**Background**

Dental practices drive straight and contra-angle handpieces from the compressed air of the dental unit. They need a low-speed dental air motor, reversible and with internal spray, that hangs on the unit's hose and carries the handpiece on its nose. It is a middle-priced instrument, so cost counts, but after reliability. We expect to sell 5,000 a year.

**Goals**

- At 0.2 MPa: stall torque of at least 1.0 N cm, both ways, at any shaft angle.
- At 0.3 MPa: free speed of at least 20,000 rpm on at most 70 L/min of free air.
- One control for direction, speed and off, worked by the holding hand within 30 mm of finger travel. It stays where it is set.
- At most 110 mm long, 24 mm thick and 100 g.
- Water and chip air reach the handpiece separately, at 0.25 MPa, through bores of at least 0.5 mm.
- A workshop can renew worn motor parts and keep the hose end.

**Constraints**

- Handpiece coupling to ISO 3964, from the shoulder: nose 9.85 to 9.86 mm across and 30.5 to 31.8 mm long; drive blade 1.37 to 1.43 mm thick, ending at 6.75 mm; shaft pilot 2.994 to 2.998 mm across, ending at 8.2 to 8.8 mm; water enters at 7 mm, air at 10 mm. The handpiece's mouth is 9.95 mm across for 1.25 mm, then opens to 10.5 mm or more. It releases at a pull of 20 to 50 N.
- Four-hole hose of the ISO 9168 kind: 14.1 mm thread, 36 to the inch; tubes of 4.5 mm (exhaust), 4 mm (drive) and twice 1.6 mm (spray).
- Loads: 100 N sideways on the nose, 27 mm from the shoulder; 50 N pull on the hose; 75 N of finger force on the control at the end of its travel.
- Oiled and steam-sterilised at 135 °C after each patient.
- The maker builds small precision instruments. The volume doesn't pay for casting or injection moulds, and assembly is by hand.

---

## What the hand and the hose ask

Torque at low pressure, in a body that fingers can close round, is the hard part. The coupling fixes the front and the hose the rear. Between them I must fit a motor, a reversing valve and two spray passages that never meet the drive air.

The control's 75 N acts at a radius of 10.5 mm, so its stops see 0.8 N m. The 100 N on the nose bends the nose and the shell, back to the hose end.

## Choices that set the layout

| Question | Taken | Considered | Why it loses |
|---|---|---|---|
| Motor | sliding vanes, direct drive | turbine | Its rim wants about half the air jet's 300 m/s. Even an 18 mm wheel then turns at 160,000 rpm and needs a gearbox |
| Vanes | five | four or six | Inlet and exhaust lie 74° apart. Five vanes, 72° apart, always keep one between them; four, at 90°, let air blow through. Six thin the rotor's necks at the spring pockets from 0.40 to 0.15 mm |
| Reversing | flat rotary valve, turned by a ring | sliding spool with O-rings | The O-rings would cross port edges at every reversal |
| Spray | two continuous lines through the motor | holes drilled through each piece | Five joints between the stack's pieces per passage, ten to seal |
| Shell | aluminium | stainless steel | Its 5.8 cm³ would weigh 29 g more: 115 g |

From the rear come the hose connector, valve, valve plate, vane motor, front cover and nose. The housing screws onto the end cap and clamps the stack from valve plate to nose under its front lip.

## Torque from a 17 mm bore

The stack fills a 17 mm housing bore. The cylinder's bore is 12.4 mm, set 0.7 mm off the rotor's axis. The 10.92 mm rotor clears it by 0.04 mm on one side and by 1.44 mm on the other.

The worst angle for starting is when a vane has just passed the inlet. At 0.2 MPa the torque is then 0.2 × 16.4 × (6.20² − 5.54²)/2 = 12.7 N mm, or 1.3 N cm before leaks and friction. At 0.3 MPa and the best angle it is 0.3 × 16.4 × (6.87² − 5.54²)/2 = 41 N mm; I size the drive for 0.045 N m.

Springs hold the vanes out at rest. Each is compressed 1.2 to 2.6 mm at 0.075 N/mm, so it presses with 0.09 to 0.20 N. The inlets are only 4 mm deep, so the vanes ride on the other 12.5 mm of the bore.

The rotor has 0.03 mm at each end. Its rear bearing sits between two shims that are picked for each motor. A wave washer at the front preloads both bearings with 7 N, and the rotor's shoulders allow for the 0.03 mm by which that shifts the inner rings.

## One ring for off, slow, fast and reverse

The ring turns 70° each way from off. A screw in it reaches through a slot in the end cap into a keyway in the valve. The slot's ends are the stops, and the keyway lets the valve float along the axis.

The valve's cup has an area of 53 mm². At 0.3 MPa, air and the 8 N spring push it towards its plate with 24 N, less what the air under its face takes back. At off, lands of at least 0.8 mm cover both ports. The exhaust side opens at 12° of turn, a shallow recess admits slow air from 14°, and the full slot opens from 22°. Slow running therefore has only about 8° of travel, the price of a short stroke.

Two O-rings under the ring and one in the cup hold the setting by friction.

## Spray past a turning valve

The lines leave the connector 4.8 mm from the axis, bend out to 6.7 mm and run straight to the nose. On that straight they clear the valve by 0.3 mm. The motor slides off them forwards, so a workshop never touches a soldered joint. Their front ends plug into one flat gasket, squeezed from 1 to 0.8 mm, which also closes two channels in the nose's flange.

## A latch that hides in the nose

A slit ring lies in a groove at the nose's root. Its 10.4 mm bead must close to pass the handpiece's 9.95 mm mouth, then springs out behind it. The 2.2 mm slit lets it close to 9.75 mm.

## Pieces, materials and processes

At 5,000 a year, turning from bar with milling and grinding suits nearly everything.

| Pieces | Material | Process | What it asks of the shape |
|---|---|---|---|
| Housing, end cap, ring | aluminium 6061-T6 | turn, thread, mill; blast, anodise | thread reliefs; flutes of the cutter's radius |
| Valve | aluminium 6061-T6 | turn, mill, hard-anodise, lap | grooves of a cutter's width |
| Front cover | aluminium 6061-T6 | turn, drill | round recess |
| Connector, ring screw | stainless 303 | turn, thread, drill or broach; blacken | straight passages |
| Tubes, spray lines | stainless 304 | cut, bend | bend radius of two diameters |
| Cylinder, rotor, end plates, valve plate, drive dog | stainless 420 | turn, mill, harden, grind | plain ground faces |
| Nose | stainless 420 | turn, drill, harden, grind, polish | walls of 0.35 mm beside fine holes |
| Latch ring | stainless 420 | turn, slit, harden | thin enough to spread over the nose |
| Vanes | phenolic laminate | mill from strip | flat sides |
| Valve and vane springs | stainless 301 | coil | closed ends |
| Two gaskets | FKM sheet | die-cut | even thickness |

Bought: shielded 683 bearings (3 × 7 × 3 mm), O-rings, pins, shims and the wave washer.

## Building it from the hose end

1. Solder the spray tubes and lines into the connector, test and blacken it, then press in the large tubes, fit the O-ring that seals the valve's cup, and press the connector into the end cap. The press sets its angle, as there is no key.
2. Add the rear gasket, valve spring, valve, O-rings, ring and ring screw.
3. Build the motor on the bench: vanes and springs in the rotor, then cylinder, end plates, picked shim, bearings and drive dog.
4. Slide the valve plate over the lines and drop in its key pin. Add the second shim, motor, wave washer, cover, spray gasket and nose, with the alignment pins.
5. Screw on the housing with removable threadlocker. Engrave the speed scale now, from the ring's off position, because a thread doesn't stop at a set angle.
6. Spread the latch ring over the nose, add its O-rings, oil and run in.

## Check against the brief

| Target | Verdict |
|---|---|
| Stall torque 1.0 N cm | To be tested. 1.3 gross leaves an estimated 1.0 at the worst angle: no margin. If it falls short, the cylinder must be longer; each millimetre adds 6% to torque and air |
| Free speed 20,000 rpm | To be tested; estimated at 22,000, depending on vane friction |
| Air 70 L/min | To be tested. Five pockets × 0.14 cm³ × 22,000 rpm × 4 bar absolute = 62 L/min, before leaks. Above 70, the 2 mm feed hole must shrink |
| Finger travel 30 mm | Met: 140° at 10.5 mm is 26 mm |
| Control stays set | To be tested; friction estimated at 0.1 N m |
| 110 mm, 24 mm, 100 g | Met: 99.8 mm, 21 mm, 86 g |
| Spray bores 0.5 mm, at 0.25 MPa | Bore met: 0.6 mm in the lines, the narrowest place. Tightness to be tested |
| Worn parts renewable | Met: housing, nose, cover and motor come off forwards. But 0.01 mm more or less stack turns the housing's scale by 7°: the scale must move to the end cap |
| Coupling sizes | Met: nose 9.85 to 9.86 mm by 30.8 mm, blade 1.4 ± 0.03 mm ending at 6.75 mm, pilot 2.994 to 2.998 mm ending at 8.5 mm, water at 7 mm, air at 10 mm |
| Release at 20 to 50 N | To be tested; estimated at 30 to 45 N |
| Hose fit | To be tested: thread form and tube places need a gauge of the plug |
| 100 N on the nose | Nose met: 53 MPa at its root; hardened 420 bears over 1,000. Shell not shown: 23 MPa in the housing's relief, about 80 MPa in its lip if a third of it carries, 97 MPa at the end cap's slot. The aluminium yields at about 275 MPa, but clamping preload and the slot's square corners must still be added. The connector's press fit, which takes the bending if the hose end is held, is to be tested; if its 4.1 mm seat moves, it must be longer |
| 50 N on the hose | Met: about 4 MPa on the end cap's lip, against 275 |
| 75 N on the control | Screw met, at 31 MPa shear against about 140 at yield. Its thread in the ring's 1.2 mm wall and the slot's aluminium edge are to be tested |
| Steam at 135 °C, reliability | To be tested: vanes, rubber and bearings need an endurance run with oil and steam. The FKM must be a steam-resistant grade |
| Middle price | Not costed; quotes for 5,000 a year are needed before release |

Three more points stay open:

- **Sealing gap.** At 0.04 mm, up to about one motor in a hundred may rub at run-in and need rebuilding. A wider gap would cost torque that I don't have. The buyer must say whether up to 50 rebuilds a year will do.
- **Hot clamp.** In the steriliser the aluminium outgrows the 23 mm of steel by 23 × 13×10⁻⁶ × 115 = 0.034 mm, so the stack can slacken while hot. It doesn't run then, but the preload that returns on cooling must be worked out.
- **Ring play.** The ring's 0.2 mm of end play varies with the length of the stack. The stack's tolerances must be summed, so that the ring never jams.

design.py (build123d, millimetres) builds the pieces and their assembly, and ends with product, the parts list, where each made piece names the folder of its shop programs. Its other words: bodies: what moves as one, the first standing still; joins: how the copies of a body hold; joints: a tree, each at 0 in the pose drawn; holds_by: the pair that keeps a setting, or hand, or load; stops: copies that meet at the end of a range; followers: pushed along until they touch; springs: their two ends; order: each copy with the way it comes from, and how far; show: about six seconds of the product at work; stands: false if it is held, hung or bolted down; in_place: wound, tied or threaded where it sits; yearly: how many are made in a year; spec: the ratings, loads, sizes and flows of such a product; tolerances: datums, sizes and fits that matter, by piece.

FILE: design.py
"""Low-speed dental air motor: five vanes, reversing ring valve, E-type nose with internal spray."""
from math import cos, radians, sin, sqrt, tan
from build123d import *

# Heights above the end of the exhaust tube. The ring's neutral faces -y.
GASKET_Z, CONNECTOR_Z, CAP_Z, RING_Z, HOUSING_Z, SHOULDER_Z = 5.6, 7.6, 17.2, 25.6, 35.6, 69
PLAY, EDGE = 0.04, 0.2                      # slip fits, on the diameter; broken edges

# Hose end: four-hole connector of the ISO 9168 kind; the 0.555-36 thread and the tubes' places are estimates
HOSE_D, HOSE_PITCH, HOSE_FROM, HOSE_TO, NECK_D = 14.1, 0.706, 1, 8, 13.2
EXHAUST_D, EXHAUST_L, EXHAUST_AT = 4.5, 11.6, (-2.8, -1.5)
DRIVE_D, DRIVE_L, DRIVE_AT = 4, 10.5, (3.2, -1.5)
TUBE_WALL, TUBE_PRESS, SOCKET_L, SOCKET_DRILL_L = 0.5, 0.03, 4, 4.6
KNURL_L = 1.5                               # straight knurl on the last part of each press fit, drawn plain
GASKET_GRIP = 0.96                          # its holes, as a share of the tubes
SPRAY_D, SPRAY_WALL, SPRAY_L, SPRAY_R = 1.6, 0.3, 10, 4.8       # water and chip-air tubes
SPRAY_ANGLES = (65, 115)                                        # water, chip air
HEAD_D, HEAD_PRESS, HEAD_FROM, HEAD_TO = 15, 0.04, 10.4, 14.5   # connector's head in the cap
FEED_D, VENT_D, VENT_R = 2, 3.4, 5                              # air passages; the feed limits the free speed
SPRAY_SOCKET, RISER_D = 1.65, 0.9                               # straight spray passages
STEM_D, BOSS_FROM, BOSS_TO, BOSS_PLAY = 6, 18.8, 21.5, 0.1      # the boss that carries the valve
FEED_SEAL, FEED_SEAL_Z, SEAL_W = (6.5, 1), 27.7, 1.3            # O-ring bore and cord, squeezed 12 %; groove for a 1 mm cord

# Shell: anodised aluminium, which keeps the motor under 90 g
HOUSING_D, HOUSING_ROUND, BARREL_D = 20, 0.3, 21
COLLAR_ARC, COLLAR_ROUND, RING_ARC, SEAM = 40, 0.6, 100, 0.1
STACK_D, LIP_D, LIP_T = 17, 12.5, 1                             # housing's bore and lip
SLEEVE_D, SLEEVE_PITCH, SLEEVE_THREAD, RELIEF_D, RELIEF_W = 18, 0.5, 2.7, 17.3, 0.8   # M18 x 0.5
NUT_L, NUT_RELIEF_D, NUT_RELIEF_W = 4.1, 18.2, 0.8              # its thread in the housing
CAVITY_D, CAP_LIP_D, LAND_D, LAND_L, RING_BORE = 15.2, 14.2, 18.2, 9.7, 18.3   # the ring turns on the cap's land
RING_SEAL, RING_SEAL_ZS = (16.5, 1), (27.8, 34)                 # squeezed 10 %: the ring turns with about 0.1 N m
FLUTES, FLUTE_L, FLUTE_DEPTH, FLUTE_R = 12, 9.2, 0.35, 1.5
WEDGE_ANGLE, WEDGE_Z, WEDGE_L, WEDGE_H, WEDGE_TICK, MARK_W, MARK_DEPTH = 45, 2.1, 5.4, 1.7, 0.9, 0.25, 0.12
RING_POSE, RING_SWING = -64, 70
SCREW_Z, SCREW_D, SCREW_TOP, SCREW_KEY, SCREW_KEY_L = 31.1, 2.5, 10.35, 1.3, 1
SCREW_PITCH, POINT_D, POINT_R = 0.35, 1.9, 4.7                  # M2.5 x 0.35 in the ring; its plain point turns the valve
SLOT_W, SLOT_SAW_D, SLOT_TANGENT = 3, 25, 8                     # stop slot in the cap

# Rotary valve and valve plate. The valve floats on the boss: a spring of 8 N and the air in its cup hold it on the plate
VALVE_D, VALVE_L, VALVE_FACE_Z, CUP_D, CUP_L, FEED_OFFSET = 11.8, 8, 34.6, 8.25, 3, 0.5
KEYWAY_W, KEYWAY_L, KEYWAY_ROOT = 2, 2.6, 4.5
VALVE_SPRING_D, VALVE_WIRE, VALVE_COILS, VALVE_SPRING_L, VALVE_SPRING_FREE, SPRING_WELL_D = 4.5, 0.5, 3, 4.2, 7, 4.8
PORT_D, PORT_R, PORT_ANGLES, GROOVE_DEPTH = 2, 4.1, (30, 150), 1.8
SUPPLY_ARC, METER_ARC, METER_W, METER_DEPTH, RECESS_ARC, VENT_GROOVES = 20, 50, 1, 0.5, 160, 5
PLATE_L, SPIGOT_D, PLATE_FLAT, NOTCH_W = 7.7, 15, 6, 2

# Vane motor. Estimated: 22,000 rpm on up to 62 L/min at 0.3 MPa; at 0.2 MPa it stalls at 1.7 N cm, 1.0 at the worst angle
BORE_D, ECCENTRIC, CYLINDER_L, END_GAP, SEAL_GAP, STACK_PLAY = 12.4, 0.7, 16.5, 0.03, 0.04, 0.02
INLET_R, INLET_L, INLET_ARC = 6.3, 4, (50, 84)      # kidney inlets, in degrees from the sealing line; the vanes ride on the bore beyond them
EXHAUST_FLAT, WINDOW_L, WINDOW_W, WINDOW_ZS = 7.4, 3, 2, (4, 12.5)
END_T, END_HOLE, STEP_D, JOURNAL_D = 1, 4.1, 3.7, 3.002         # journals k5
# The rear bearing locates the rotor between two shims; the wave washer, at the front, pushes the same way as an attachment
BEARING_BORE, BEARING_D, BEARING_W, SEAT_D, WASHER_D, WASHER_BORE, WASHER_GAP, SHIM_T = 3, 7, 3, 7.01, 6.8, 5.6, 0.5, 0.2
BEARING_SHIFT = 0.03                                # under that preload each inner ring stands so far outward of its outer ring
# Three fifths of a vane stay in its slot; air passes down its driven side and presses it outward
VANES, VANE_SLOT, SLOT_ROOT, VANE_SAW_D, POCKET_D, POCKET_ROOT = 5, 1, 1.4, 80, 1.1, 1.1
VANE_T, VANE_H, VANE_BACK, VANE_TIP = 0.95, 4, 2, 1
SPRING_D, SPRING_WIRE, SPRING_COILS, SPRING_FREE = 1, 0.1, 16, 5
# Two pins align the stack, in the middle of the cylinder's thickest wall; a third keys the valve plate to the cap
PIN_D, PIN_L, PIN_HOLE, PIN_R, PIN_SEAT, PIN_FLOAT = 1, 10, 1.1, 7, 2.4, 0.4
KEY_D, KEY_L, KEY_W, KEY_R = 1.5, 6, 1.6, 7.3
THROAT_D, RECESS_D, RECESS_L = 4.6, 15.9, 0.8       # front cover: the dog passes its throat; the spray gasket lies in its recess

# Spray lines: the stack slides over them, and they plug into a gasket that closes two channels in the nose's flange
LINE_D, LINE_WALL, LINE_R, LINE_BEND, LINE_BEND_R = 1, 0.2, 6.7, 35, 2
LINE_SOCKET, LINE_HOLE, LINE_IN_HEAD, LINE_NECK, LINE_IN_NOSE = 1.05, 1.4, 3.5, 0.5, 0.3
CHANNEL_W, CHANNEL_L, CHANNEL_RS, PASSAGE_R = 1.5, 1.1, (3.55, 6.6), 3.375
PAD_W, PAD_TO, PAD_ROUND, PAD_T, PAD_HOLE = 3.2, 7.85, 1.2, 1, 0.8

# ISO 3964 coupling; lengths from the shoulder
NOSE_D, NOSE_L, TIP_D, TIP_L = 9.86, 30.8, 8.2, 3.5
NOSE_SEAL, NOSE_SEAL_W, NOSE_SEAL_ZS = (8.5, 0.8), 1, (5.5, 8.5, 11.5)
NOSE_BORE, NOSE_BORE_REAR, NOSE_BORE_STEP, FLANGE_T, THROAT_L = 7, 5, 12.8, 1.7, 1.3
OUTLET_D, OUTLET_ZS = 0.8, (7, 10)                                          # water, chip air
# The latch is a slit ring. Its bead opens behind the attachment's lip (9.95 x 1.25) into the groove (10.5 or more), and closes to 9.75.
LATCH_L, LATCH_FRONT_D, LATCH_SLIT, LATCH_ANGLE = 3, 9.6, 2.2, -68
BEAD_D, BEAD_FROM, BEAD_TO = 10.4, 1.75, 1.85
LATCH_D = NOSE_D
LATCH_BORE, LATCH_ROOT, LATCH_PLAY, FLANK_L = 9.25, 8.6, 0.05, 0.6
# The rotor's shaft ends in the pilot; the dog is a sleeve on it, with the blade in two tangs
PILOT_D, PILOT_TO, PILOT_LEAD, PILOT_ANGLE = 2.996, 8.5, 1.2, 15
DOG_D, DOG_BORE, DOG_FROM, DOG_BODY_TO, BLADE_T, BLADE_TO, BLADE_ROOT = 4.4, 3.02, -1, 2.6, 1.4, 6.75, 0.75
CROSS_PIN_D, CROSS_PIN_L, CROSS_PIN_Z = 1, 4, 1.8

# The stack, from the valve face up
COLLAR_L, RING_L, HOUSING_L = RING_Z - CAP_Z, HOUSING_Z - RING_Z - 2 * SEAM, SHOULDER_Z - HOUSING_Z
CAP_L = HOUSING_Z - CAP_Z + RELIEF_W + SLEEVE_THREAD
SPIGOT_L = CAP_Z + CAP_L - VALVE_FACE_Z
VALVE_Z, CYLINDER_Z = VALVE_FACE_Z - VALVE_L, VALVE_FACE_Z + PLATE_L + END_T
COVER_Z, NOSE_Z = CYLINDER_Z + CYLINDER_L + END_T, SHOULDER_Z - LIP_T - FLANGE_T
COVER_L, ROOT_L, DISC_D = NOSE_Z - COVER_Z, SHOULDER_Z - NOSE_Z, STACK_D - STACK_PLAY
REAR_SEAT_L, FRONT_SEAT_L = BEARING_W + 2 * SHIM_T, SHIM_T + BEARING_W + WASHER_GAP
REAR_BEARING_Z, FRONT_BEARING_Z, DOG_Z = CYLINDER_Z - END_T - SHIM_T - BEARING_W, COVER_Z + SHIM_T, SHOULDER_Z + DOG_FROM
ROTOR_D, ROTOR_L, ROTOR_Z = BORE_D - 2 * (ECCENTRIC + SEAL_GAP), CYLINDER_L - 2 * END_GAP, CYLINDER_Z + END_GAP
INNER_RING_ZS = (REAR_BEARING_Z - BEARING_SHIFT, FRONT_BEARING_Z + BEARING_SHIFT)
REAR_STEP, FRONT_STEP = INNER_RING_ZS[0] + BEARING_W - ROTOR_Z, INNER_RING_ZS[1] - ROTOR_Z
VALVE_SPRING_Z, VALVE_FLOAT = VALVE_Z + CUP_L - VALVE_SPRING_L, (KEYWAY_L - POINT_D) / 2
PIN_ZS = (VALVE_FACE_Z + PLATE_L - PIN_SEAT, CYLINDER_Z + CYLINDER_L - PIN_SEAT)
PIN_DEPTHS = (PIN_L + PIN_FLOAT - PIN_SEAT - END_T, PIN_SEAT)
KEY_Z = VALVE_FACE_Z + PLATE_L - KEY_L - PIN_FLOAT
KEY_NOTCH_L = CAP_Z + CAP_L - KEY_Z
LINE_Z = CONNECTOR_Z + HEAD_TO - LINE_IN_HEAD
LINE_SLANT = (LINE_R - SPRAY_R - 2 * LINE_BEND_R * (1 - cos(radians(LINE_BEND)))) / sin(radians(LINE_BEND))
LINE_RUN = (NOSE_Z + LINE_IN_NOSE - LINE_Z - LINE_IN_HEAD - LINE_NECK
            - 2 * LINE_BEND_R * sin(radians(LINE_BEND)) - LINE_SLANT * cos(radians(LINE_BEND)))
VANE_ANGLES = [360 / VANES * k - 90 for k in range(VANES)]
CUT, ON_END = Mode.SUBTRACT, (Align.CENTER, Align.CENTER, Align.MIN)


def polar(r, angle):
    return r * cos(radians(angle)), r * sin(radians(angle))


def barrel(arc, z):
    """Diameter of the ring or collar at z from their seam."""
    return BARREL_D - 2 * (arc - sqrt(arc ** 2 - z ** 2))


def vane_reach(angle):
    """Radius of a vane's tip where it lies on the eccentric bore."""
    along, across = polar(ECCENTRIC, angle + 90)
    return along + sqrt((BORE_D / 2 - VANE_TIP) ** 2 - across ** 2) + VANE_TIP - 0.005


def spring_length(angle):
    return vane_reach(angle) - VANE_BACK - POCKET_ROOT


def turned(outline, mode=Mode.ADD):
    """Revolves an outline of (diameter, z); a third number is the radius of the arc that leads there."""
    with BuildSketch(Plane.XZ) as section:
        with BuildLine():
            for a, b in zip(outline, outline[1:] + outline[:1]):
                ends = (a[0] / 2, a[1]), (b[0] / 2, b[1])
                RadiusArc(*ends, -b[2]) if len(b) == 3 else Line(*ends)
        make_face()
    revolve(section.sketch, Axis.Z, mode=mode)


def solid(outline, mode=Mode.ADD):
    """An outline that is closed along the axis."""
    turned([(0, outline[0][1]), *outline, (0, outline[-1][1])], mode)


def plain(d, z0, z1, edge=EDGE):
    """Outline of a diameter with a chamfer at each end; a negative edge suits a bore."""
    return [(d - 2 * edge, z0), (d, z0 + abs(edge)), (d, z1 - abs(edge)), (d - 2 * edge, z1)]


def groove(root, z, width):
    turned([(root, z - width / 2), (BARREL_D, z - width / 2), (BARREL_D, z + width / 2), (root, z + width / 2)], CUT)


def hole(d, at, along, depth):
    with Locations(Plane(at, z_dir=along)):
        Cylinder(d / 2, depth, align=ON_END, mode=CUT)


def slanted(d, start, end):
    """Diameter, mouth, direction and depth of a hole that runs through two points."""
    way = Vector(end) - Vector(start)
    return d, Vector(start) - way.normalized() * 0.4, way.normalized(), way.length + 1


def flat(y):
    """Takes off all that lies in front of -y."""
    split(bisect_by=Plane.XZ.offset(y), keep=Keep.BOTTOM)


def radial_slots(angles, r0, r1, width, z0, z1):
    with BuildSketch(Plane.XY.offset(z0)) as slots:
        for angle in angles:
            with Locations(polar((r0 + r1) / 2, angle)):
                SlotCenterToCenter(r1 - r0, width, rotation=angle)
    extrude(slots.sketch, z1 - z0, mode=CUT)


def arc_slot(r, start, span, width, z0, z1):
    with BuildSketch(Plane.XY.offset(z0)) as slot:
        with BuildLine(mode=Mode.PRIVATE):
            arc = CenterArc((0, 0), r, start, span)
        SlotArc(arc, width)
    extrude(slot.sketch, z1 - z0, mode=CUT)


UP, DOWN = (0, 0, 1), (0, 0, -1)
PIN_AT, KEY_AT = (0, PIN_R), (KEY_R, 0)
LINES_AT = [polar(LINE_R, a) for a in SPRAY_ANGLES]
SPRAYS_AT = [polar(SPRAY_R, a) for a in SPRAY_ANGLES]
INLETS_AT = [polar(INLET_R, a) for a in PORT_ANGLES]

# ---- Hose end
CONNECTOR_OUTLINE = [
    (NECK_D - 2 * EDGE, 0), (NECK_D, EDGE), (NECK_D, HOSE_FROM), (HOSE_D, HOSE_FROM + 0.45), (HOSE_D, HOSE_TO - 0.45),
    (NECK_D, HOSE_TO), (NECK_D, HEAD_FROM), *plain(HEAD_D + HEAD_PRESS, HEAD_FROM, HEAD_TO, 0.15),
    (CUP_D - BOSS_PLAY, HEAD_TO), *plain(CUP_D - BOSS_PLAY, HEAD_TO, BOSS_TO)[2:]]
BOSS_GROOVES = [(STEM_D, (HEAD_TO + BOSS_FROM) / 2, BOSS_FROM - HEAD_TO), (FEED_SEAL[0], FEED_SEAL_Z - CONNECTOR_Z, SEAL_W)]
WELL_Z = VALVE_SPRING_Z - CONNECTOR_Z
AIR_HOLES = [slanted(FEED_D, (*DRIVE_AT, SOCKET_L - 1), (0, 0, WELL_Z)),
             slanted(VENT_D, (*EXHAUST_AT, SOCKET_L - 1), Vector(EXHAUST_AT).normalized() * VENT_R + (0, 0, HEAD_TO))]


def make_connector():
    with BuildPart() as connector:
        solid(CONNECTOR_OUTLINE)
        for sizes in BOSS_GROOVES:
            groove(*sizes)
        hole(SPRING_WELL_D, (0, 0, WELL_Z), UP, BOSS_TO)
        for d, at in (EXHAUST_D, EXHAUST_AT), (DRIVE_D, DRIVE_AT):
            hole(d, at, UP, SOCKET_L)
            hole(d - 0.2, at, UP, SOCKET_DRILL_L)
        for passage in AIR_HOLES:
            hole(*passage)
        for at in SPRAYS_AT:
            hole(SPRAY_SOCKET, at, UP, SOCKET_L)
            hole(RISER_D, at, UP, HEAD_TO)
            hole(LINE_SOCKET, (*at, HEAD_TO), DOWN, LINE_IN_HEAD)
    return connector.part


def make_tube(d, length):
    with BuildPart() as tube:
        solid(plain(d + TUBE_PRESS, 0, length))
        Hole(d / 2 - TUBE_WALL)
    return tube.part


def make_exhaust_tube():
    return make_tube(EXHAUST_D, EXHAUST_L)


def make_drive_tube():
    return make_tube(DRIVE_D, DRIVE_L)


def make_spray_tube():
    with BuildPart() as tube:
        with BuildSketch():
            Circle(SPRAY_D / 2)
            Circle(SPRAY_D / 2 - SPRAY_WALL, mode=CUT)
        extrude(amount=SPRAY_L)
    return tube.part


GASKET_HOLES = [(d * GASKET_GRIP, at) for d, at in ((EXHAUST_D, EXHAUST_AT), (DRIVE_D, DRIVE_AT), *[(SPRAY_D, at) for at in SPRAYS_AT])]


def make_gasket():
    """Drawn free; the nut of the hose plug squeezes it against the connector."""
    with BuildPart() as gasket:
        Cylinder(NECK_D / 2, CONNECTOR_Z - GASKET_Z, align=ON_END)
        for d, at in GASKET_HOLES:
            hole(d, at, UP, CONNECTOR_Z - GASKET_Z)
    return gasket.part


# ---- Shell
COLLAR_END = barrel(COLLAR_ARC, COLLAR_L - COLLAR_ROUND)
COLLAR_OUTLINE = [(COLLAR_END - 2 * COLLAR_ROUND, 0), (COLLAR_END, COLLAR_ROUND, 1.2 * COLLAR_ROUND),
                  (BARREL_D, COLLAR_L - 0.1, COLLAR_ARC), (BARREL_D - 0.2, COLLAR_L)]
SLEEVE_OUTLINE = [(LAND_D, COLLAR_L), (LAND_D, COLLAR_L + LAND_L - EDGE), (SLEEVE_D, COLLAR_L + LAND_L),
                  (SLEEVE_D, CAP_L - 0.35), (RELIEF_D, CAP_L)]
CAP_RELIEF_W = CAP_L - SLEEVE_THREAD - COLLAR_L - LAND_L
CAP_SEAT = HEAD_FROM + CONNECTOR_Z - CAP_Z, HEAD_TO + CONNECTOR_Z - CAP_Z
CAP_BORE = [(CAP_LIP_D, 0), (CAP_LIP_D, CAP_SEAT[0]), (HEAD_D, CAP_SEAT[0]), (HEAD_D, CAP_SEAT[1]),
            (CAVITY_D, CAP_SEAT[1] + 0.4), (CAVITY_D, CAP_L)]
CAP_GROOVES = [*[(RING_SEAL[0], z - CAP_Z, SEAL_W) for z in RING_SEAL_ZS],
               (RELIEF_D, COLLAR_L + LAND_L + CAP_RELIEF_W / 2, CAP_RELIEF_W)]
# The slot's ends lie along the ring screw and meet it at the sleeve's outside, close to the ring, so that it is hardly bent.
SLOT_ACROSS = sqrt(SLOT_SAW_D ** 2 / 4 - (sqrt(LAND_D ** 2 - POINT_D ** 2) / 2 - SLOT_TANGENT) ** 2) - POINT_D / 2
SLOT_CENTRE = Vector(polar(SLOT_TANGENT, RING_SWING - 90)) + polar(SLOT_ACROSS, RING_SWING - 180)


def make_end_cap():
    with BuildPart() as cap:
        solid(COLLAR_OUTLINE + SLEEVE_OUTLINE)
        solid(CAP_BORE, CUT)
        for sizes in CAP_GROOVES:
            groove(*sizes)
        with BuildSketch(Plane.XY.offset(SCREW_Z - CAP_Z)):
            SlotCenterPoint((0, SLOT_CENTRE.Y), SLOT_CENTRE, SLOT_SAW_D)
        extrude(amount=SLOT_W / 2, both=True, mode=CUT)
        hole(KEY_W, (*KEY_AT, CAP_L), DOWN, KEY_NOTCH_L)
    return cap.part


RING_OUTLINE = [(BARREL_D - 0.2, 0), (BARREL_D, 0.1), (barrel(RING_ARC, RING_L), RING_L - 0.1, RING_ARC),
                (barrel(RING_ARC, RING_L) - 0.2, RING_L)]
RING_INSIDE = plain(RING_BORE, 0, RING_L, -EDGE)
RING_HOLE_Z = SCREW_Z - RING_Z - SEAM
FLUTE_PATH = [(barrel(RING_ARC, z) / 2 + FLUTE_R - depth, z) for z, depth in
              (((RING_L - FLUTE_L) / 2, -0.02), (RING_L / 2, FLUTE_DEPTH), ((RING_L + FLUTE_L) / 2, -0.02))]


def make_control_ring():
    with BuildPart() as flute:
        with BuildLine(Plane.XZ) as path:
            ThreePointArc(*FLUTE_PATH)
        with BuildSketch(path.line ^ 0):
            Circle(FLUTE_R)
        sweep()
    with BuildPart() as ring:
        solid(RING_OUTLINE)
        solid(RING_INSIDE, CUT)
        with PolarLocations(0, FLUTES, start_angle=180 / FLUTES):
            add(flute.part, mode=CUT)
        hole(SCREW_D, (0, 0, RING_HOLE_Z), (0, -1, 0), BARREL_D)
    return ring.part


SCREW_L, POINT_L = SCREW_TOP - POINT_R, LAND_D / 2 - POINT_R
SCREW_OUTLINE = [(POINT_D, 0), (POINT_D, POINT_L), (SCREW_D, POINT_L + 0.3), (SCREW_D, SCREW_L - 0.1), (SCREW_D - 0.2, SCREW_L)]

def make_ring_screw():
    with BuildPart() as screw:
        solid(SCREW_OUTLINE)
        with BuildSketch(Plane.XY.offset(SCREW_L)):
            RegularPolygon(SCREW_KEY / 2, 6, major_radius=False)
        extrude(amount=-SCREW_KEY_L, mode=CUT)
        hole(SCREW_KEY, (0, 0, SCREW_L), DOWN, SCREW_KEY_L + EDGE)
    return screw.part


HOUSING_OUTLINE = [(HOUSING_D - 0.2, 0), (HOUSING_D, 0.1), (HOUSING_D, HOUSING_L - HOUSING_ROUND),
                   (HOUSING_D - 2 * HOUSING_ROUND, HOUSING_L, HOUSING_ROUND)]
HOUSING_BORE = [(STACK_D + 0.4, NUT_L), (STACK_D, NUT_L + EDGE), (STACK_D, HOUSING_L - LIP_T),
                (LIP_D, HOUSING_L - LIP_T), (LIP_D, HOUSING_L)]


def wedge_lines(side):
    """The speed scale on one side of neutral, in (across, z)."""
    tip, heel, top = (-side * WEDGE_L / 2, WEDGE_Z), (side * WEDGE_L / 2, WEDGE_Z), (side * WEDGE_L / 2, WEDGE_Z + WEDGE_H)
    tick = (side * WEDGE_TICK, WEDGE_Z), (side * WEDGE_TICK, WEDGE_Z + WEDGE_H * (0.5 + WEDGE_TICK / WEDGE_L))
    return [(tip, heel), (heel, top), (top, tip), tick]


def make_housing():
    with BuildPart() as marks:
        for side in 1, -1:
            with BuildSketch(Plane.XZ.rotated((0, 0, side * WEDGE_ANGLE))):
                for a, b in wedge_lines(side):
                    SlotCenterPoint((Vector(a) + Vector(b)) / 2, b, MARK_W)
            extrude(amount=HOUSING_D)
        Cylinder(HOUSING_D / 2 - MARK_DEPTH, HOUSING_L, mode=CUT)
    with BuildPart() as housing:
        solid(HOUSING_OUTLINE)
        solid([(SLEEVE_D, 0), (SLEEVE_D, NUT_L - NUT_RELIEF_W), (NUT_RELIEF_D, NUT_L - NUT_RELIEF_W),
               (NUT_RELIEF_D, NUT_L), *HOUSING_BORE], CUT)
        add(marks.part, mode=CUT)
    return housing.part


# ---- Valve
VENT_ANGLES = [270 + RECESS_ARC * (k / (VENT_GROOVES - 1) - 0.5) for k in range(VENT_GROOVES)]
VALVE_ARCS = [(90, SUPPLY_ARC, PORT_D, GROOVE_DEPTH), (270, RECESS_ARC, PORT_D, GROOVE_DEPTH),
              (90, METER_ARC, METER_W, METER_DEPTH)]          # middle, span, width, depth
VALVE_BORE = [(CUP_D + 2 * EDGE, 0), (CUP_D, 2 * EDGE), (CUP_D, CUP_L)]


def make_valve():
    with BuildPart() as valve:
        solid(plain(VALVE_D, 0, VALVE_L, 0.1))
        solid(VALVE_BORE, CUT)
        hole(FEED_D, (0, FEED_OFFSET), UP, VALVE_L)
        for middle, span, width, depth in VALVE_ARCS:
            arc_slot(PORT_R, middle - span / 2, span, width, VALVE_L - depth, VALVE_L)
        radial_slots([90], FEED_OFFSET, PORT_R - 0.1, PORT_D, VALVE_L - GROOVE_DEPTH, VALVE_L)
        radial_slots(VENT_ANGLES, PORT_R + 0.1, VALVE_D / 2, PORT_D, VALVE_L - GROOVE_DEPTH, VALVE_L)
        with BuildSketch(Plane.XZ.offset(KEYWAY_ROOT)):
            with Locations((0, SCREW_Z - VALVE_Z)):
                SlotOverall(KEYWAY_L, KEYWAY_W, rotation=90)
        extrude(amount=VALVE_D, mode=CUT)
    return valve.part


PLATE_OUTLINE = [(SPIGOT_D - 2 * EDGE, 0), (SPIGOT_D, EDGE), (SPIGOT_D, SPIGOT_L), *plain(DISC_D, SPIGOT_L, PLATE_L)]
PLATE_BORE = [(SEAT_D, PLATE_L - REAR_SEAT_L), (SEAT_D, PLATE_L - EDGE), (SEAT_D + 2 * EDGE, PLATE_L)]
PLATE_PORTS = [slanted(PORT_D, (*polar(PORT_R, a), 0), (*polar(INLET_R, a), PLATE_L)) for a in PORT_ANGLES]


def make_valve_plate():
    with BuildPart() as plate:
        solid(PLATE_OUTLINE)
        solid(PLATE_BORE, CUT)
        for port in PLATE_PORTS:
            hole(*port)
        radial_slots(SPRAY_ANGLES, LINE_R, STACK_D / 2, NOTCH_W, 0, PLATE_L)
        radial_slots([0], KEY_R, STACK_D / 2, KEY_W, 0, PLATE_L)
        hole(PIN_HOLE, (*PIN_AT, PLATE_L), DOWN, PIN_SEAT)
        flat(PLATE_FLAT)
    return plate.part


# ---- Vane motor
END_HOLES = [(PORT_D, INLETS_AT), (LINE_HOLE, LINES_AT), (PIN_HOLE, [PIN_AT])]
INLET_STARTS, INLET_SPAN = (90 - INLET_ARC[1], 90 + INLET_ARC[0]), INLET_ARC[1] - INLET_ARC[0]


def make_end_plate():
    with BuildPart() as plate:
        Cylinder(DISC_D / 2, END_T, align=ON_END)
        Hole(END_HOLE / 2)
        for d, places in END_HOLES:
            with Locations(*places):
                Hole(d / 2)
        flat(EXHAUST_FLAT)
    return plate.part


def make_cylinder():
    with BuildPart() as cylinder:
        Cylinder(DISC_D / 2, CYLINDER_L, align=ON_END)
        hole(BORE_D, (0, -ECCENTRIC), UP, CYLINDER_L)
        for start, line in zip(INLET_STARTS, LINES_AT):
            arc_slot(INLET_R, start, INLET_SPAN, PORT_D, 0, INLET_L)
            hole(LINE_HOLE, line, UP, CYLINDER_L)
        hole(PIN_HOLE, PIN_AT, UP, PIN_DEPTHS[0])
        hole(PIN_HOLE, (*PIN_AT, CYLINDER_L), DOWN, PIN_DEPTHS[1])
        flat(EXHAUST_FLAT)
        with BuildSketch(Plane.XZ):
            with Locations(*[(0, z) for z in WINDOW_ZS]):
                SlotOverall(WINDOW_L, WINDOW_W)
        extrude(amount=STACK_D, mode=CUT)
    return cylinder.part


ROTOR_ENDS = REAR_STEP - BEARING_W, SHOULDER_Z + PILOT_TO - ROTOR_Z
ROTOR_PIN_Z = DOG_Z + CROSS_PIN_Z - ROTOR_Z
ROTOR_REAR = [(JOURNAL_D - 2 * EDGE, ROTOR_ENDS[0]), (JOURNAL_D, ROTOR_ENDS[0] + EDGE), (JOURNAL_D, REAR_STEP),
              (STEP_D, REAR_STEP), (STEP_D, 0), (ROTOR_D, 0)]
ROTOR_FRONT = [(ROTOR_D, ROTOR_L), (STEP_D, ROTOR_L), (STEP_D, FRONT_STEP), (JOURNAL_D, FRONT_STEP),
               (JOURNAL_D, FRONT_STEP + BEARING_W), (PILOT_D, FRONT_STEP + BEARING_W + EDGE), (PILOT_D, ROTOR_ENDS[1] - PILOT_LEAD),
               (PILOT_D - 2 * PILOT_LEAD * tan(radians(PILOT_ANGLE)), ROTOR_ENDS[1])]


def make_rotor():
    with BuildPart() as rotor:
        solid(ROTOR_REAR + ROTOR_FRONT)
        with Locations((0, 0, ROTOR_L / 2)), PolarLocations(SLOT_ROOT + VANE_SAW_D / 2, VANES, start_angle=VANE_ANGLES[0]):
            Cylinder(VANE_SAW_D / 2, VANE_SLOT, rotation=(90, 0, 0), mode=CUT)
        for angle in VANE_ANGLES:
            hole(POCKET_D, (*polar(POCKET_ROOT, angle), ROTOR_L / 2), polar(1, angle), ROTOR_D)
        hole(CROSS_PIN_D, (-STEP_D, 0, ROTOR_PIN_Z), (1, 0, 0), 2 * STEP_D)
    return rotor.part


def make_vane():
    """The crowned tip lies on the z axis and points along +x; the back follows the slot's floor."""
    with BuildPart() as vane:
        with BuildSketch():
            SlotCenterPoint((-VANE_H, 0), (-VANE_TIP, 0), 2 * VANE_TIP)
        extrude(amount=ROTOR_L / 2, both=True)
        with BuildSketch(Plane.XZ):
            with Locations((VANE_SAW_D / 2 - VANE_H, 0)):
                Circle(VANE_SAW_D / 2)
            with Locations((-VANE_BACK, 0)):
                Rectangle(VANE_H, POCKET_D, align=(Align.MAX, Align.CENTER), mode=CUT)
        extrude(amount=VANE_T / 2, both=True, mode=Mode.INTERSECT)
    return vane.part


def make_washer(outer, inner, height):
    with BuildPart() as washer:
        turned([(inner, 0), (outer, 0), (outer, height), (inner, height)])
    return washer.part


def make_bearing_ring(outer, inner):
    with BuildPart() as ring:
        solid(plain(outer, 0, BEARING_W, 0.1))
        solid(plain(inner, 0, BEARING_W, -0.1), CUT)
    return ring.part


def make_vane_spring(k):
    """One spring for all vanes, at the length that it has under vane k."""
    return make_washer(SPRING_D, SPRING_D - 2 * SPRING_WIRE, spring_length(VANE_ANGLES[k]))


COVER_BORE = [(SEAT_D + 2 * EDGE, 0), (SEAT_D, EDGE), (SEAT_D, FRONT_SEAT_L), (THROAT_D, FRONT_SEAT_L),
              (THROAT_D, COVER_L - RECESS_L), (RECESS_D, COVER_L - RECESS_L), (RECESS_D, COVER_L)]


def make_front_cover():
    with BuildPart() as cover:
        solid(plain(DISC_D, 0, COVER_L, 0.1))
        solid(COVER_BORE, CUT)
        for d, places in END_HOLES[1:]:
            for at in places:
                hole(d, at, UP, COVER_L)
    return cover.part


ARM_ANGLE = SPRAY_ANGLES[0]
ARM_CORNERS = [Vector(polar(r, ARM_ANGLE)) + polar(side * PAD_W / 2, ARM_ANGLE + 90) for r, side in ((THROAT_D / 2, -1), (PAD_TO, -1), (PAD_TO, 1))]
PAD_ARM = [(0, THROAT_D / 2 / sin(radians(ARM_ANGLE))), *[(p.X, p.Y) for p in ARM_CORNERS], (0, PAD_W / 2 / cos(radians(ARM_ANGLE)))]
PAD_OUTLINE = PAD_ARM + [(-x, y) for x, y in PAD_ARM[-2:0:-1]]


def make_spray_gasket():
    """A vee with an arm under each channel. Drawn free: it grips both lines, and the nose squeezes it by a fifth."""
    with BuildPart() as gasket:
        with BuildSketch() as vee:
            Polygon(*PAD_OUTLINE, align=None)
            fillet(vee.vertices(), PAD_ROUND)
            with Locations(*LINES_AT):
                Circle(PAD_HOLE / 2, mode=CUT)
        extrude(amount=PAD_T)
    return gasket.part


# ---- Coupling
DOG_BODY_L, DOG_L = DOG_BODY_TO - DOG_FROM, BLADE_TO - DOG_FROM


def make_drive_dog():
    with BuildPart() as dog:
        with BuildSketch(Plane.XZ) as blade:
            Rectangle(DOG_D + 2, DOG_BODY_L, align=(Align.CENTER, Align.MIN))
            Rectangle(BLADE_T, DOG_L, align=(Align.CENTER, Align.MIN))
            fillet(blade.vertices().group_by(Axis.Y)[-1], BLADE_T / 2 - 0.05)
            fillet(blade.vertices().group_by(Axis.Y)[1].sort_by(Axis.X)[1:3], BLADE_ROOT)
        extrude(amount=DOG_D, both=True)
        Cylinder(DOG_D / 2, DOG_L, align=ON_END, mode=Mode.INTERSECT)
        Hole(DOG_BORE / 2)
        hole(CROSS_PIN_D, (-DOG_D, 0, CROSS_PIN_Z), (1, 0, 0), 2 * DOG_D)
    return dog.part


TIP_ARC = (TIP_L ** 2 + ((NOSE_D - TIP_D) / 2) ** 2) / (NOSE_D - TIP_D)
NOSE_TOP = ROOT_L + NOSE_L
NOSE_OUTLINE = [(DISC_D - 0.2, 0), (DISC_D, 0.1), *plain(DISC_D, 0, FLANGE_T, 0.3)[2:], (LIP_D - PLAY, FLANGE_T), (LIP_D - PLAY, ROOT_L),
                (NOSE_D, ROOT_L), (NOSE_D, NOSE_TOP - TIP_L), (TIP_D, NOSE_TOP, TIP_ARC)]
NOSE_INSIDE = [(THROAT_D, 0), (THROAT_D, THROAT_L - 0.07), (NOSE_BORE_REAR, THROAT_L),
               (NOSE_BORE_REAR, ROOT_L + NOSE_BORE_STEP - 0.36), (NOSE_BORE, ROOT_L + NOSE_BORE_STEP),
               (NOSE_BORE, NOSE_TOP - EDGE), (NOSE_BORE + 2 * EDGE, NOSE_TOP)]
NOSE_GROOVES = [(LATCH_ROOT, ROOT_L + LATCH_L / 2 + LATCH_PLAY, LATCH_L + 2 * LATCH_PLAY),
                *[(NOSE_SEAL[0], ROOT_L + z, NOSE_SEAL_W) for z in NOSE_SEAL_ZS]]


def make_nose():
    with BuildPart() as nose:
        solid(NOSE_OUTLINE)
        solid(NOSE_INSIDE, CUT)
        for sizes in NOSE_GROOVES:
            groove(*sizes)
        radial_slots(SPRAY_ANGLES, *CHANNEL_RS, CHANNEL_W, 0, CHANNEL_L)
        for angle, z in zip(SPRAY_ANGLES, OUTLET_ZS):
            hole(LINE_SOCKET, polar(PASSAGE_R, angle), UP, ROOT_L + z + 0.1)
            hole(OUTLET_D, (*polar(PASSAGE_R, angle), ROOT_L + z), polar(1, angle), NOSE_D / 2)
        hole(PIN_HOLE, PIN_AT, UP, FLANGE_T)
    return nose.part


LATCH_OUTLINE = [(LATCH_D, 0), (LATCH_D, BEAD_FROM - FLANK_L), (BEAD_D, BEAD_FROM), (BEAD_D, BEAD_TO),
                 (LATCH_D, LATCH_L - EDGE), (LATCH_FRONT_D, LATCH_L)]


def make_latch_ring():
    with BuildPart() as latch:
        solid(LATCH_OUTLINE)
        Hole(LATCH_BORE / 2)
        Box(LATCH_SLIT, BEAD_D, 2 * LATCH_L, align=(Align.CENTER, Align.MAX, Align.CENTER), mode=CUT)
    return latch.part


def make_spray_line():
    offset, corner = LINE_R - SPRAY_R, LINE_IN_HEAD + LINE_NECK + LINE_BEND_R * tan(radians(LINE_BEND / 2))
    with BuildPart() as line:
        with BuildLine(Plane.XZ):
            FilletPolyline((0, 0), (0, corner), (offset, corner + offset / tan(radians(LINE_BEND))),
                           (offset, NOSE_Z + LINE_IN_NOSE - LINE_Z), radius=LINE_BEND_R)
        with BuildSketch():
            Circle(LINE_D / 2)
            Circle(LINE_D / 2 - LINE_WALL, mode=CUT)
        sweep()
    return line.part


# ---- Bought parts
def make_o_ring(bore, cord):
    with BuildPart() as ring:
        Torus((bore + cord) / 2, cord / 2)
    return ring.part


def make_pin(d, length, bore=0):
    with BuildPart() as pin:
        solid(plain(d, 0, length, d / 10))
        if bore:
            Hole(bore / 2)
    return pin.part


def level(z, turn=0):
    return Location((0, 0, z), (0, 0, turn))


def radial(angle, r, z):
    """Points a piece's z axis outward."""
    return level(z, angle) * Location((r, 0, 0), (0, 90, 0))


MIDDLE_Z, TUBE_TOP = ROTOR_Z + ROTOR_L / 2, CONNECTOR_Z + SOCKET_L

if __name__ == "__main__":
    spray_tube, spray_line, end_plate, vane = make_spray_tube(), make_spray_line(), make_end_plate(), make_vane()
    springs = [make_vane_spring(k) for k in range(3)]
    seats = [radial(a, POCKET_ROOT, MIDDLE_Z) for a in VANE_ANGLES]
    inner, outer = make_bearing_ring(4.3, BEARING_BORE), make_bearing_ring(BEARING_D, 4.6)
    nose_seal, ring_seal, pin = make_o_ring(*NOSE_SEAL), make_o_ring(*RING_SEAL), make_pin(PIN_D, PIN_L)
    shim = make_washer(WASHER_D, WASHER_BORE, SHIM_T)

    assembly = Compound(children=[
        level(CAP_Z) * make_end_cap(),  # End cap-1
        level(CONNECTOR_Z) * make_connector(),  # Connector-1
        Location((*EXHAUST_AT, TUBE_TOP - EXHAUST_L)) * make_exhaust_tube(),  # Exhaust tube-1
        Location((*DRIVE_AT, TUBE_TOP - DRIVE_L)) * make_drive_tube(),  # Drive tube-1
        *[Location((*at, TUBE_TOP - SPRAY_L)) * spray_tube for at in SPRAYS_AT],  # Spray tube
        level(GASKET_Z) * make_gasket(),  # Gasket-1
        level(FEED_SEAL_Z) * make_o_ring(*FEED_SEAL),  # Feed O-ring-1
        level(VALVE_SPRING_Z) * make_washer(VALVE_SPRING_D, VALVE_SPRING_D - 2 * VALVE_WIRE, VALVE_SPRING_L),  # Valve spring-1
        level(VALVE_Z, RING_POSE) * make_valve(),  # Valve-1
        *[level(z) * ring_seal for z in RING_SEAL_ZS],  # Ring O-ring
        level(RING_Z + SEAM, RING_POSE) * make_control_ring(),  # Control ring-1
        radial(RING_POSE - 90, POINT_R, SCREW_Z) * make_ring_screw(),  # Ring screw-1
        level(VALVE_FACE_Z) * make_valve_plate(),  # Valve plate-1
        Location((*KEY_AT, KEY_Z)) * make_pin(KEY_D, KEY_L),  # Key pin-1
        level(FRONT_BEARING_Z + BEARING_W) * make_washer(WASHER_D, WASHER_BORE, WASHER_GAP),  # Wave washer-1
        *[level(z) * inner for z in INNER_RING_ZS],  # Bearing inner ring
        *[level(z) * outer for z in (REAR_BEARING_Z, FRONT_BEARING_Z)],  # Bearing outer ring
        *[level(REAR_BEARING_Z + z) * shim for z in (-SHIM_T, BEARING_W)],  # Shim
        *[level(z - END_T) * end_plate for z in (CYLINDER_Z, COVER_Z)],  # End plate
        level(CYLINDER_Z) * make_cylinder(),  # Cylinder-1
        level(ROTOR_Z) * make_rotor(),  # Rotor-1
        *[level(MIDDLE_Z, a) * Location((vane_reach(a), 0, 0)) * vane for a in VANE_ANGLES],  # Vane
        seats[0] * springs[0],  # Vane spring out-1
        *[seats[k] * springs[1] for k in (1, 4)],  # Vane spring mid
        *[seats[k] * springs[2] for k in (2, 3)],  # Vane spring in
        level(DOG_Z) * make_drive_dog(),  # Drive dog-1
        radial(0, -CROSS_PIN_L / 2, DOG_Z + CROSS_PIN_Z) * make_pin(CROSS_PIN_D, CROSS_PIN_L, 0.6),  # Cross pin-1
        *[Location((*PIN_AT, z)) * pin for z in PIN_ZS],  # Alignment pin
        level(COVER_Z) * make_front_cover(),  # Front cover-1
        *[level(LINE_Z, a) * Location((SPRAY_R, 0, 0)) * spray_line for a in SPRAY_ANGLES],  # Spray line
        level(NOSE_Z - (RECESS_L + PAD_T) / 2) * make_spray_gasket(),  # Spray gasket-1
        level(NOSE_Z) * make_nose(),  # Nose-1
        level(HOUSING_Z) * make_housing(),  # Housing-1
        level(SHOULDER_Z + LATCH_PLAY, LATCH_ANGLE) * make_latch_ring(),  # Latch ring-1
        *[level(SHOULDER_Z + z) * nose_seal for z in NOSE_SEAL_ZS],  # Nose O-ring
    ])


def made(folder, material, finish, **more):
    return {"folder": folder, "material": material, "finish": finish, **more}


def o_ring(bore, cord):
    return {"bought": f"ORING {bore}x{cord}", "material": "rubber FKM", "finish": "black rubber"}


def thread(male, d, pitch, start, end):
    return [{"male": male, "d": d, "pitch": pitch, "from": start, "to": end}]


def put(names, way=UP, travel=45):
    return {"put": names.split(", "), "from": way, "travel": travel}


LIGHT, HARD, FREE, AUSTENITIC = "aluminium 6061-T6", "stainless steel 420", "stainless steel 303", "stainless steel 304"
SPRINGY, STEEL = "stainless spring steel 301", "stainless steel"
SATIN = "satin anodised aluminium"
SPRING_COPIES = ["Vane spring out-1", "Vane spring mid-1", "Vane spring in-1", "Vane spring in-2", "Vane spring mid-2"]
VANE_SET = [(f"vane {k + 1}", f"Vane-{k + 1}", SPRING_COPIES[k], a) for k, a in enumerate(VANE_ANGLES)]
NEUTRAL, FORWARD, REVERSE = -RING_POSE, RING_SWING - RING_POSE, -RING_SWING - RING_POSE
ROTOR_FITS = [[0, JOURNAL_D / 2, REAR_STEP - BEARING_W / 2], [0, JOURNAL_D / 2, FRONT_STEP + BEARING_W / 2],
              [0, PILOT_D / 2, ROTOR_ENDS[1] - 2 * PILOT_LEAD]]
TANG_R = (DOG_D + DOG_BORE) / 4

product = {
    "name": "Low-speed dental air motor",
    "yearly": 5000,
    "pieces": {
        "End cap": made("end_cap", LIGHT, SATIN, threads=thread(True, SLEEVE_D, SLEEVE_PITCH, [0, 0, CAP_L], [0, 0, CAP_L - SLEEVE_THREAD])),
        "Housing": made("housing", LIGHT, SATIN, threads=thread(False, SLEEVE_D, SLEEVE_PITCH, [0, 0, 0], [0, 0, NUT_L - NUT_RELIEF_W])),
        "Control ring": made("control_ring", LIGHT, SATIN,
                             threads=thread(False, SCREW_D, SCREW_PITCH, [0, -SCREW_TOP, RING_HOLE_Z], [0, -RING_BORE / 2, RING_HOLE_Z])),
        "Ring screw": made("ring_screw", FREE, "blackened steel", threads=thread(True, SCREW_D, SCREW_PITCH, [0, 0, SCREW_L], [0, 0, POINT_L])),
        "Connector": made("connector", FREE, "blackened steel", threads=thread(True, HOSE_D, HOSE_PITCH, [0, 0, HOSE_FROM], [0, 0, HOSE_TO])),
        "Exhaust tube": made("exhaust_tube", AUSTENITIC, STEEL),
        "Drive tube": made("drive_tube", AUSTENITIC, STEEL),
        "Spray tube": made("spray_tube", AUSTENITIC, STEEL),
        "Spray line": made("spray_line", AUSTENITIC, STEEL),
        "Gasket": made("gasket", "rubber FKM", "black rubber"),
        "Spray gasket": made("spray_gasket", "rubber FKM", "black rubber"),
        "Valve": made("valve", LIGHT, "dark grey anodised aluminium"),
        "Valve spring": made("valve_spring", SPRINGY, STEEL),
        "Valve plate": made("valve_plate", HARD, STEEL),
        "End plate": made("end_plate", HARD, STEEL),
        "Cylinder": made("cylinder", HARD, STEEL),
        "Rotor": made("rotor", HARD, STEEL),
        "Vane": made("vane", "phenolic laminate", "black plastic"),     # in its carbon-cloth grade, which steam doesn't swell
        # one and the same spring, listed at its three fitted lengths
        **{f"Vane spring {name}": made(f"vane_spring_{name}", SPRINGY, STEEL) for name in ("out", "mid", "in")},
        "Front cover": made("front_cover", LIGHT, "aluminium"),
        "Drive dog": made("drive_dog", HARD, STEEL),
        "Nose": made("nose", HARD, "polished stainless steel"),
        "Latch ring": made("latch_ring", HARD, "#6f675c steel", flexible=True),
        "Nose O-ring": o_ring(*NOSE_SEAL), "Ring O-ring": o_ring(*RING_SEAL), "Feed O-ring": o_ring(*FEED_SEAL),
        "Bearing inner ring": {"bought": "BEARING 683", "material": HARD},
        "Bearing outer ring": {"bought": "BEARING 683", "material": HARD},
        "Wave washer": {"bought": f"bearing preload wave washer {WASHER_BORE} x {WASHER_D}, 0.9 high when free, 7 N",
                        "material": SPRINGY, "finish": STEEL},
        # picked in steps of 0.01: the one on the end plate centres the rotor under preload, the one on the seat's floor takes up the outer ring's end play
        "Shim": {"bought": f"bearing shim {WASHER_BORE} x {WASHER_D} x {SHIM_T}", "material": SPRINGY, "finish": STEEL},
        "Alignment pin": {"bought": f"ISO2338 {PIN_D}x{PIN_L}", "material": FREE},
        "Key pin": {"bought": f"ISO2338 {KEY_D}x{KEY_L}", "material": FREE},
        "Cross pin": {"bought": f"spring pin ISO 8752 {CROSS_PIN_D} x {CROSS_PIN_L}", "material": SPRINGY, "finish": STEEL},
    },
    "bodies": {
        "frame": ["End cap-1"],
        "ring": ["Control ring-1", "Ring screw-1"],
        "valve": ["Valve-1"],
        "rotor": ["Rotor-1", "Drive dog-1", "Cross pin-1", "Bearing inner ring-1", "Bearing inner ring-2", *SPRING_COPIES],
        **{body: [copy] for body, copy, _, _ in VANE_SET},
    },
    "joins": [
        ["Connector-1", "End cap-1", "press"], ["Exhaust tube-1", "Connector-1", "press"], ["Drive tube-1", "Connector-1", "press"],
        ["Gasket-1", "Exhaust tube-1", "press"], ["Gasket-1", "Drive tube-1", "press"],     # only the grip of stretched rubber
        *[[f"Spray {name}-{k}", "Connector-1", "solder"] for name in ("tube", "line") for k in (1, 2)],     # silver solder, in a jig
        ["Housing-1", "End cap-1", "glue"], ["Ring screw-1", "Control ring-1", "glue"],     # screwed, with a removable threadlocker that also seals
        ["Bearing inner ring-1", "Rotor-1", "press"], ["Bearing inner ring-2", "Rotor-1", "press"],
        ["Cross pin-1", "Rotor-1", "press"], ["Cross pin-1", "Drive dog-1", "press"], ["Latch ring-1", "Nose-1", "snap"],
    ],
    "joints": [
        {"name": "ring", "type": "hinge", "on": "frame", "moves": "ring", "at": [0, 0, SCREW_Z], "axis": UP,
         "range": [REVERSE, FORWARD], "holds_by": ["Ring O-ring-1", "Control ring-1"]},
        {"name": "valve", "type": "slide", "on": "ring", "moves": "valve", "at": [0, 0, SCREW_Z], "axis": UP, "range": [-VALVE_FLOAT, 0]},
        {"name": "rotor", "type": "hinge", "on": "frame", "moves": "rotor", "at": [0, 0, MIDDLE_Z], "axis": UP},
        *[{"name": body, "type": "slide", "on": "rotor", "moves": body, "at": [*polar(vane_reach(a) - VANE_BACK, a), MIDDLE_Z],
           "axis": [*polar(1, a), 0], "range": [vane_reach(90) - vane_reach(a) - 0.03, vane_reach(-90) - vane_reach(a) + 0.03]}
          for body, _, _, a in VANE_SET],
    ],
    "stops": [{"joint": "ring", "at": end, "between": ["Ring screw-1", "End cap-1"]} for end in (REVERSE, FORWARD)]
             + [{"joint": "valve", "at": 0, "between": ["Valve-1", "Valve plate-1"]}],
    "followers": [{"joint": body, "between": [copy, "Cylinder-1"], "toward": 1} for body, copy, _, _ in VANE_SET],
    "springs": [{"copy": spring, "from": ["rotor", [*polar(POCKET_ROOT, a), MIDDLE_Z]],
                 "to": [body, [*polar(vane_reach(a) - VANE_BACK, a), MIDDLE_Z]]} for body, _, spring, a in VANE_SET]
               + [{"copy": "Valve spring-1", "from": ["frame", [0, 0, VALVE_SPRING_Z]], "to": ["valve", [0, 0, VALVE_Z + CUP_L]]}],
    "order": [
        {"put": ["End cap-1"]},
        {"group": "hose end", "steps": [
            {"put": ["Connector-1"]}, put("Spray tube-1, Spray tube-2", DOWN, 10), put("Spray line-1, Spray line-2", UP, 15),
            put("Exhaust tube-1, Drive tube-1", DOWN, 10), put("Feed O-ring-1", UP, 50)]},
        put("@hose end"),       # pressed by a ram that is keyed to the cap's key notch and to the connector's vent
        put("Gasket-1", DOWN, 12), put("Valve spring-1"), put("Valve-1"), put("Ring O-ring-1, Ring O-ring-2"), put("Control ring-1"),
        put("Ring screw-1", [*polar(1, RING_POSE - 90), 0], 12),
        put("Valve plate-1"), put("Key pin-1"), put("Shim-1"), put("Alignment pin-1"),
        {"group": "motor", "steps": [
            {"put": ["Rotor-1"]},
            *[put(name, [*polar(1, a), 0], 8) for _, copy, spring, a in VANE_SET for name in (spring, copy)],
            put("Cylinder-1"), put("End plate-1", DOWN), put("End plate-2"), put("Shim-2", DOWN),
            put("Bearing inner ring-1, Bearing outer ring-1", DOWN), put("Bearing inner ring-2, Bearing outer ring-2"),
            put("Drive dog-1"), put("Cross pin-1", [1, 0, 0], 10)]},
        put("@motor"), put("Alignment pin-2"), put("Wave washer-1"), put("Front cover-1"), put("Spray gasket-1"), put("Nose-1"),
        put("Housing-1", UP, 70),       # its speed scale is engraved after this, from the ring's neutral
        {"put": ["Latch ring-1"], "in_place": "opened"},    # a slit band, spread by 0.6 on a thin sleeve over the nose: 0.5 % strain
        put("Nose O-ring-1, Nose O-ring-2, Nose O-ring-3"),
    ],
    "show": [{"move": {"rotor": -720}, "seconds": 1.5, "steady": True}, {"move": {"ring": NEUTRAL}, "seconds": 1},
             {"move": {"ring": FORWARD}, "seconds": 1}, {"move": {"rotor": 360}, "seconds": 2, "steady": True},
             {"move": {"ring": NEUTRAL}, "seconds": 1}],
    "stands": False,
    "tolerances": {
        "Rotor": {      # journals k5; pilot to ISO 3964; the hub runs close in the cylinder
            "datums": [ROTOR_FITS[0], [0, ROTOR_D / 4, 0]],
            "features": [*[{"at": at, "size": [-0.002, 0.002]} for at in ROTOR_FITS],
                         {"at": [0, ROTOR_D / 2, ROTOR_L / 4], "size": "h6"}, {"at": [0, ROTOR_D / 4, ROTOR_L], "place": 0.005}]},
        "Cylinder": {       # its bore and length set the rotor's gaps
            "features": [{"at": [BORE_D / 2, -ECCENTRIC, CYLINDER_L / 2], "size": "H6", "position": 0.02},
                         {"at": [INLET_R, -INLET_R / 2, 0], "place": 0.005}]},
        "Housing": {"features": [{"at": [STACK_D / 2, 0, HOUSING_L / 2], "size": "H7"}]},       # centres the cylinder on the bearings
        "Vane": {       # free in its slot and between the end plates
            "datums": [[-VANE_BACK, -VANE_T / 2, ROTOR_L / 4], [-VANE_BACK, 0, -ROTOR_L / 2]],
            "features": [{"at": at, "place": 0.02} for at in ([-VANE_BACK, VANE_T / 2, ROTOR_L / 4], [-VANE_BACK, 0, ROTOR_L / 2])]},
        "Nose": {"features": [{"at": [NOSE_D / 2, 0, ROOT_L + NOSE_L / 2], "size": [-0.01, 0]}]},       # ISO 3964
        "Drive dog": {      # blade to ISO 3964
            "datums": [[0, DOG_BORE / 2, DOG_BODY_L / 2], [0, TANG_R, 0], [BLADE_T / 2, TANG_R, DOG_L - BLADE_T]],
            "features": [{"at": [-BLADE_T / 2, TANG_R, DOG_L - BLADE_T], "place": 0.03}]},
    },
    "spec": {
        "size": [BARREL_D, BARREL_D, SHOULDER_Z + NOSE_L], "grams": 86,
        "loads": [{"joint": "rotor", "newton_metres": 0.045}, {"joint": "ring", "newton_metres": 0.8}, {"in": "Cylinder-1", "bar": 4},
                  {"on": "Nose-1", "newtons": 100, "way": [1, 0, 0], "at": [0, 0, SHOULDER_Z + NOSE_L - TIP_L]}],
        "flows": [
            *[{"of": "air", "bar": 3, "in": [*DRIVE_AT, 2], "out": [*EXHAUST_AT, 1], "open": {"ring": end}, "shut": {"ring": NEUTRAL}}
              for end in (REVERSE, FORWARD)],
            *[{"of": medium, "bar": 2.5, "in": [*at, 3], "out": [*polar(NOSE_D / 2 - 0.4, a), SHOULDER_Z + z], "bore": 0.5}
              for medium, at, a, z in zip(("water", "air"), SPRAYS_AT, SPRAY_ANGLES, OUTLET_ZS)]],
    },
}
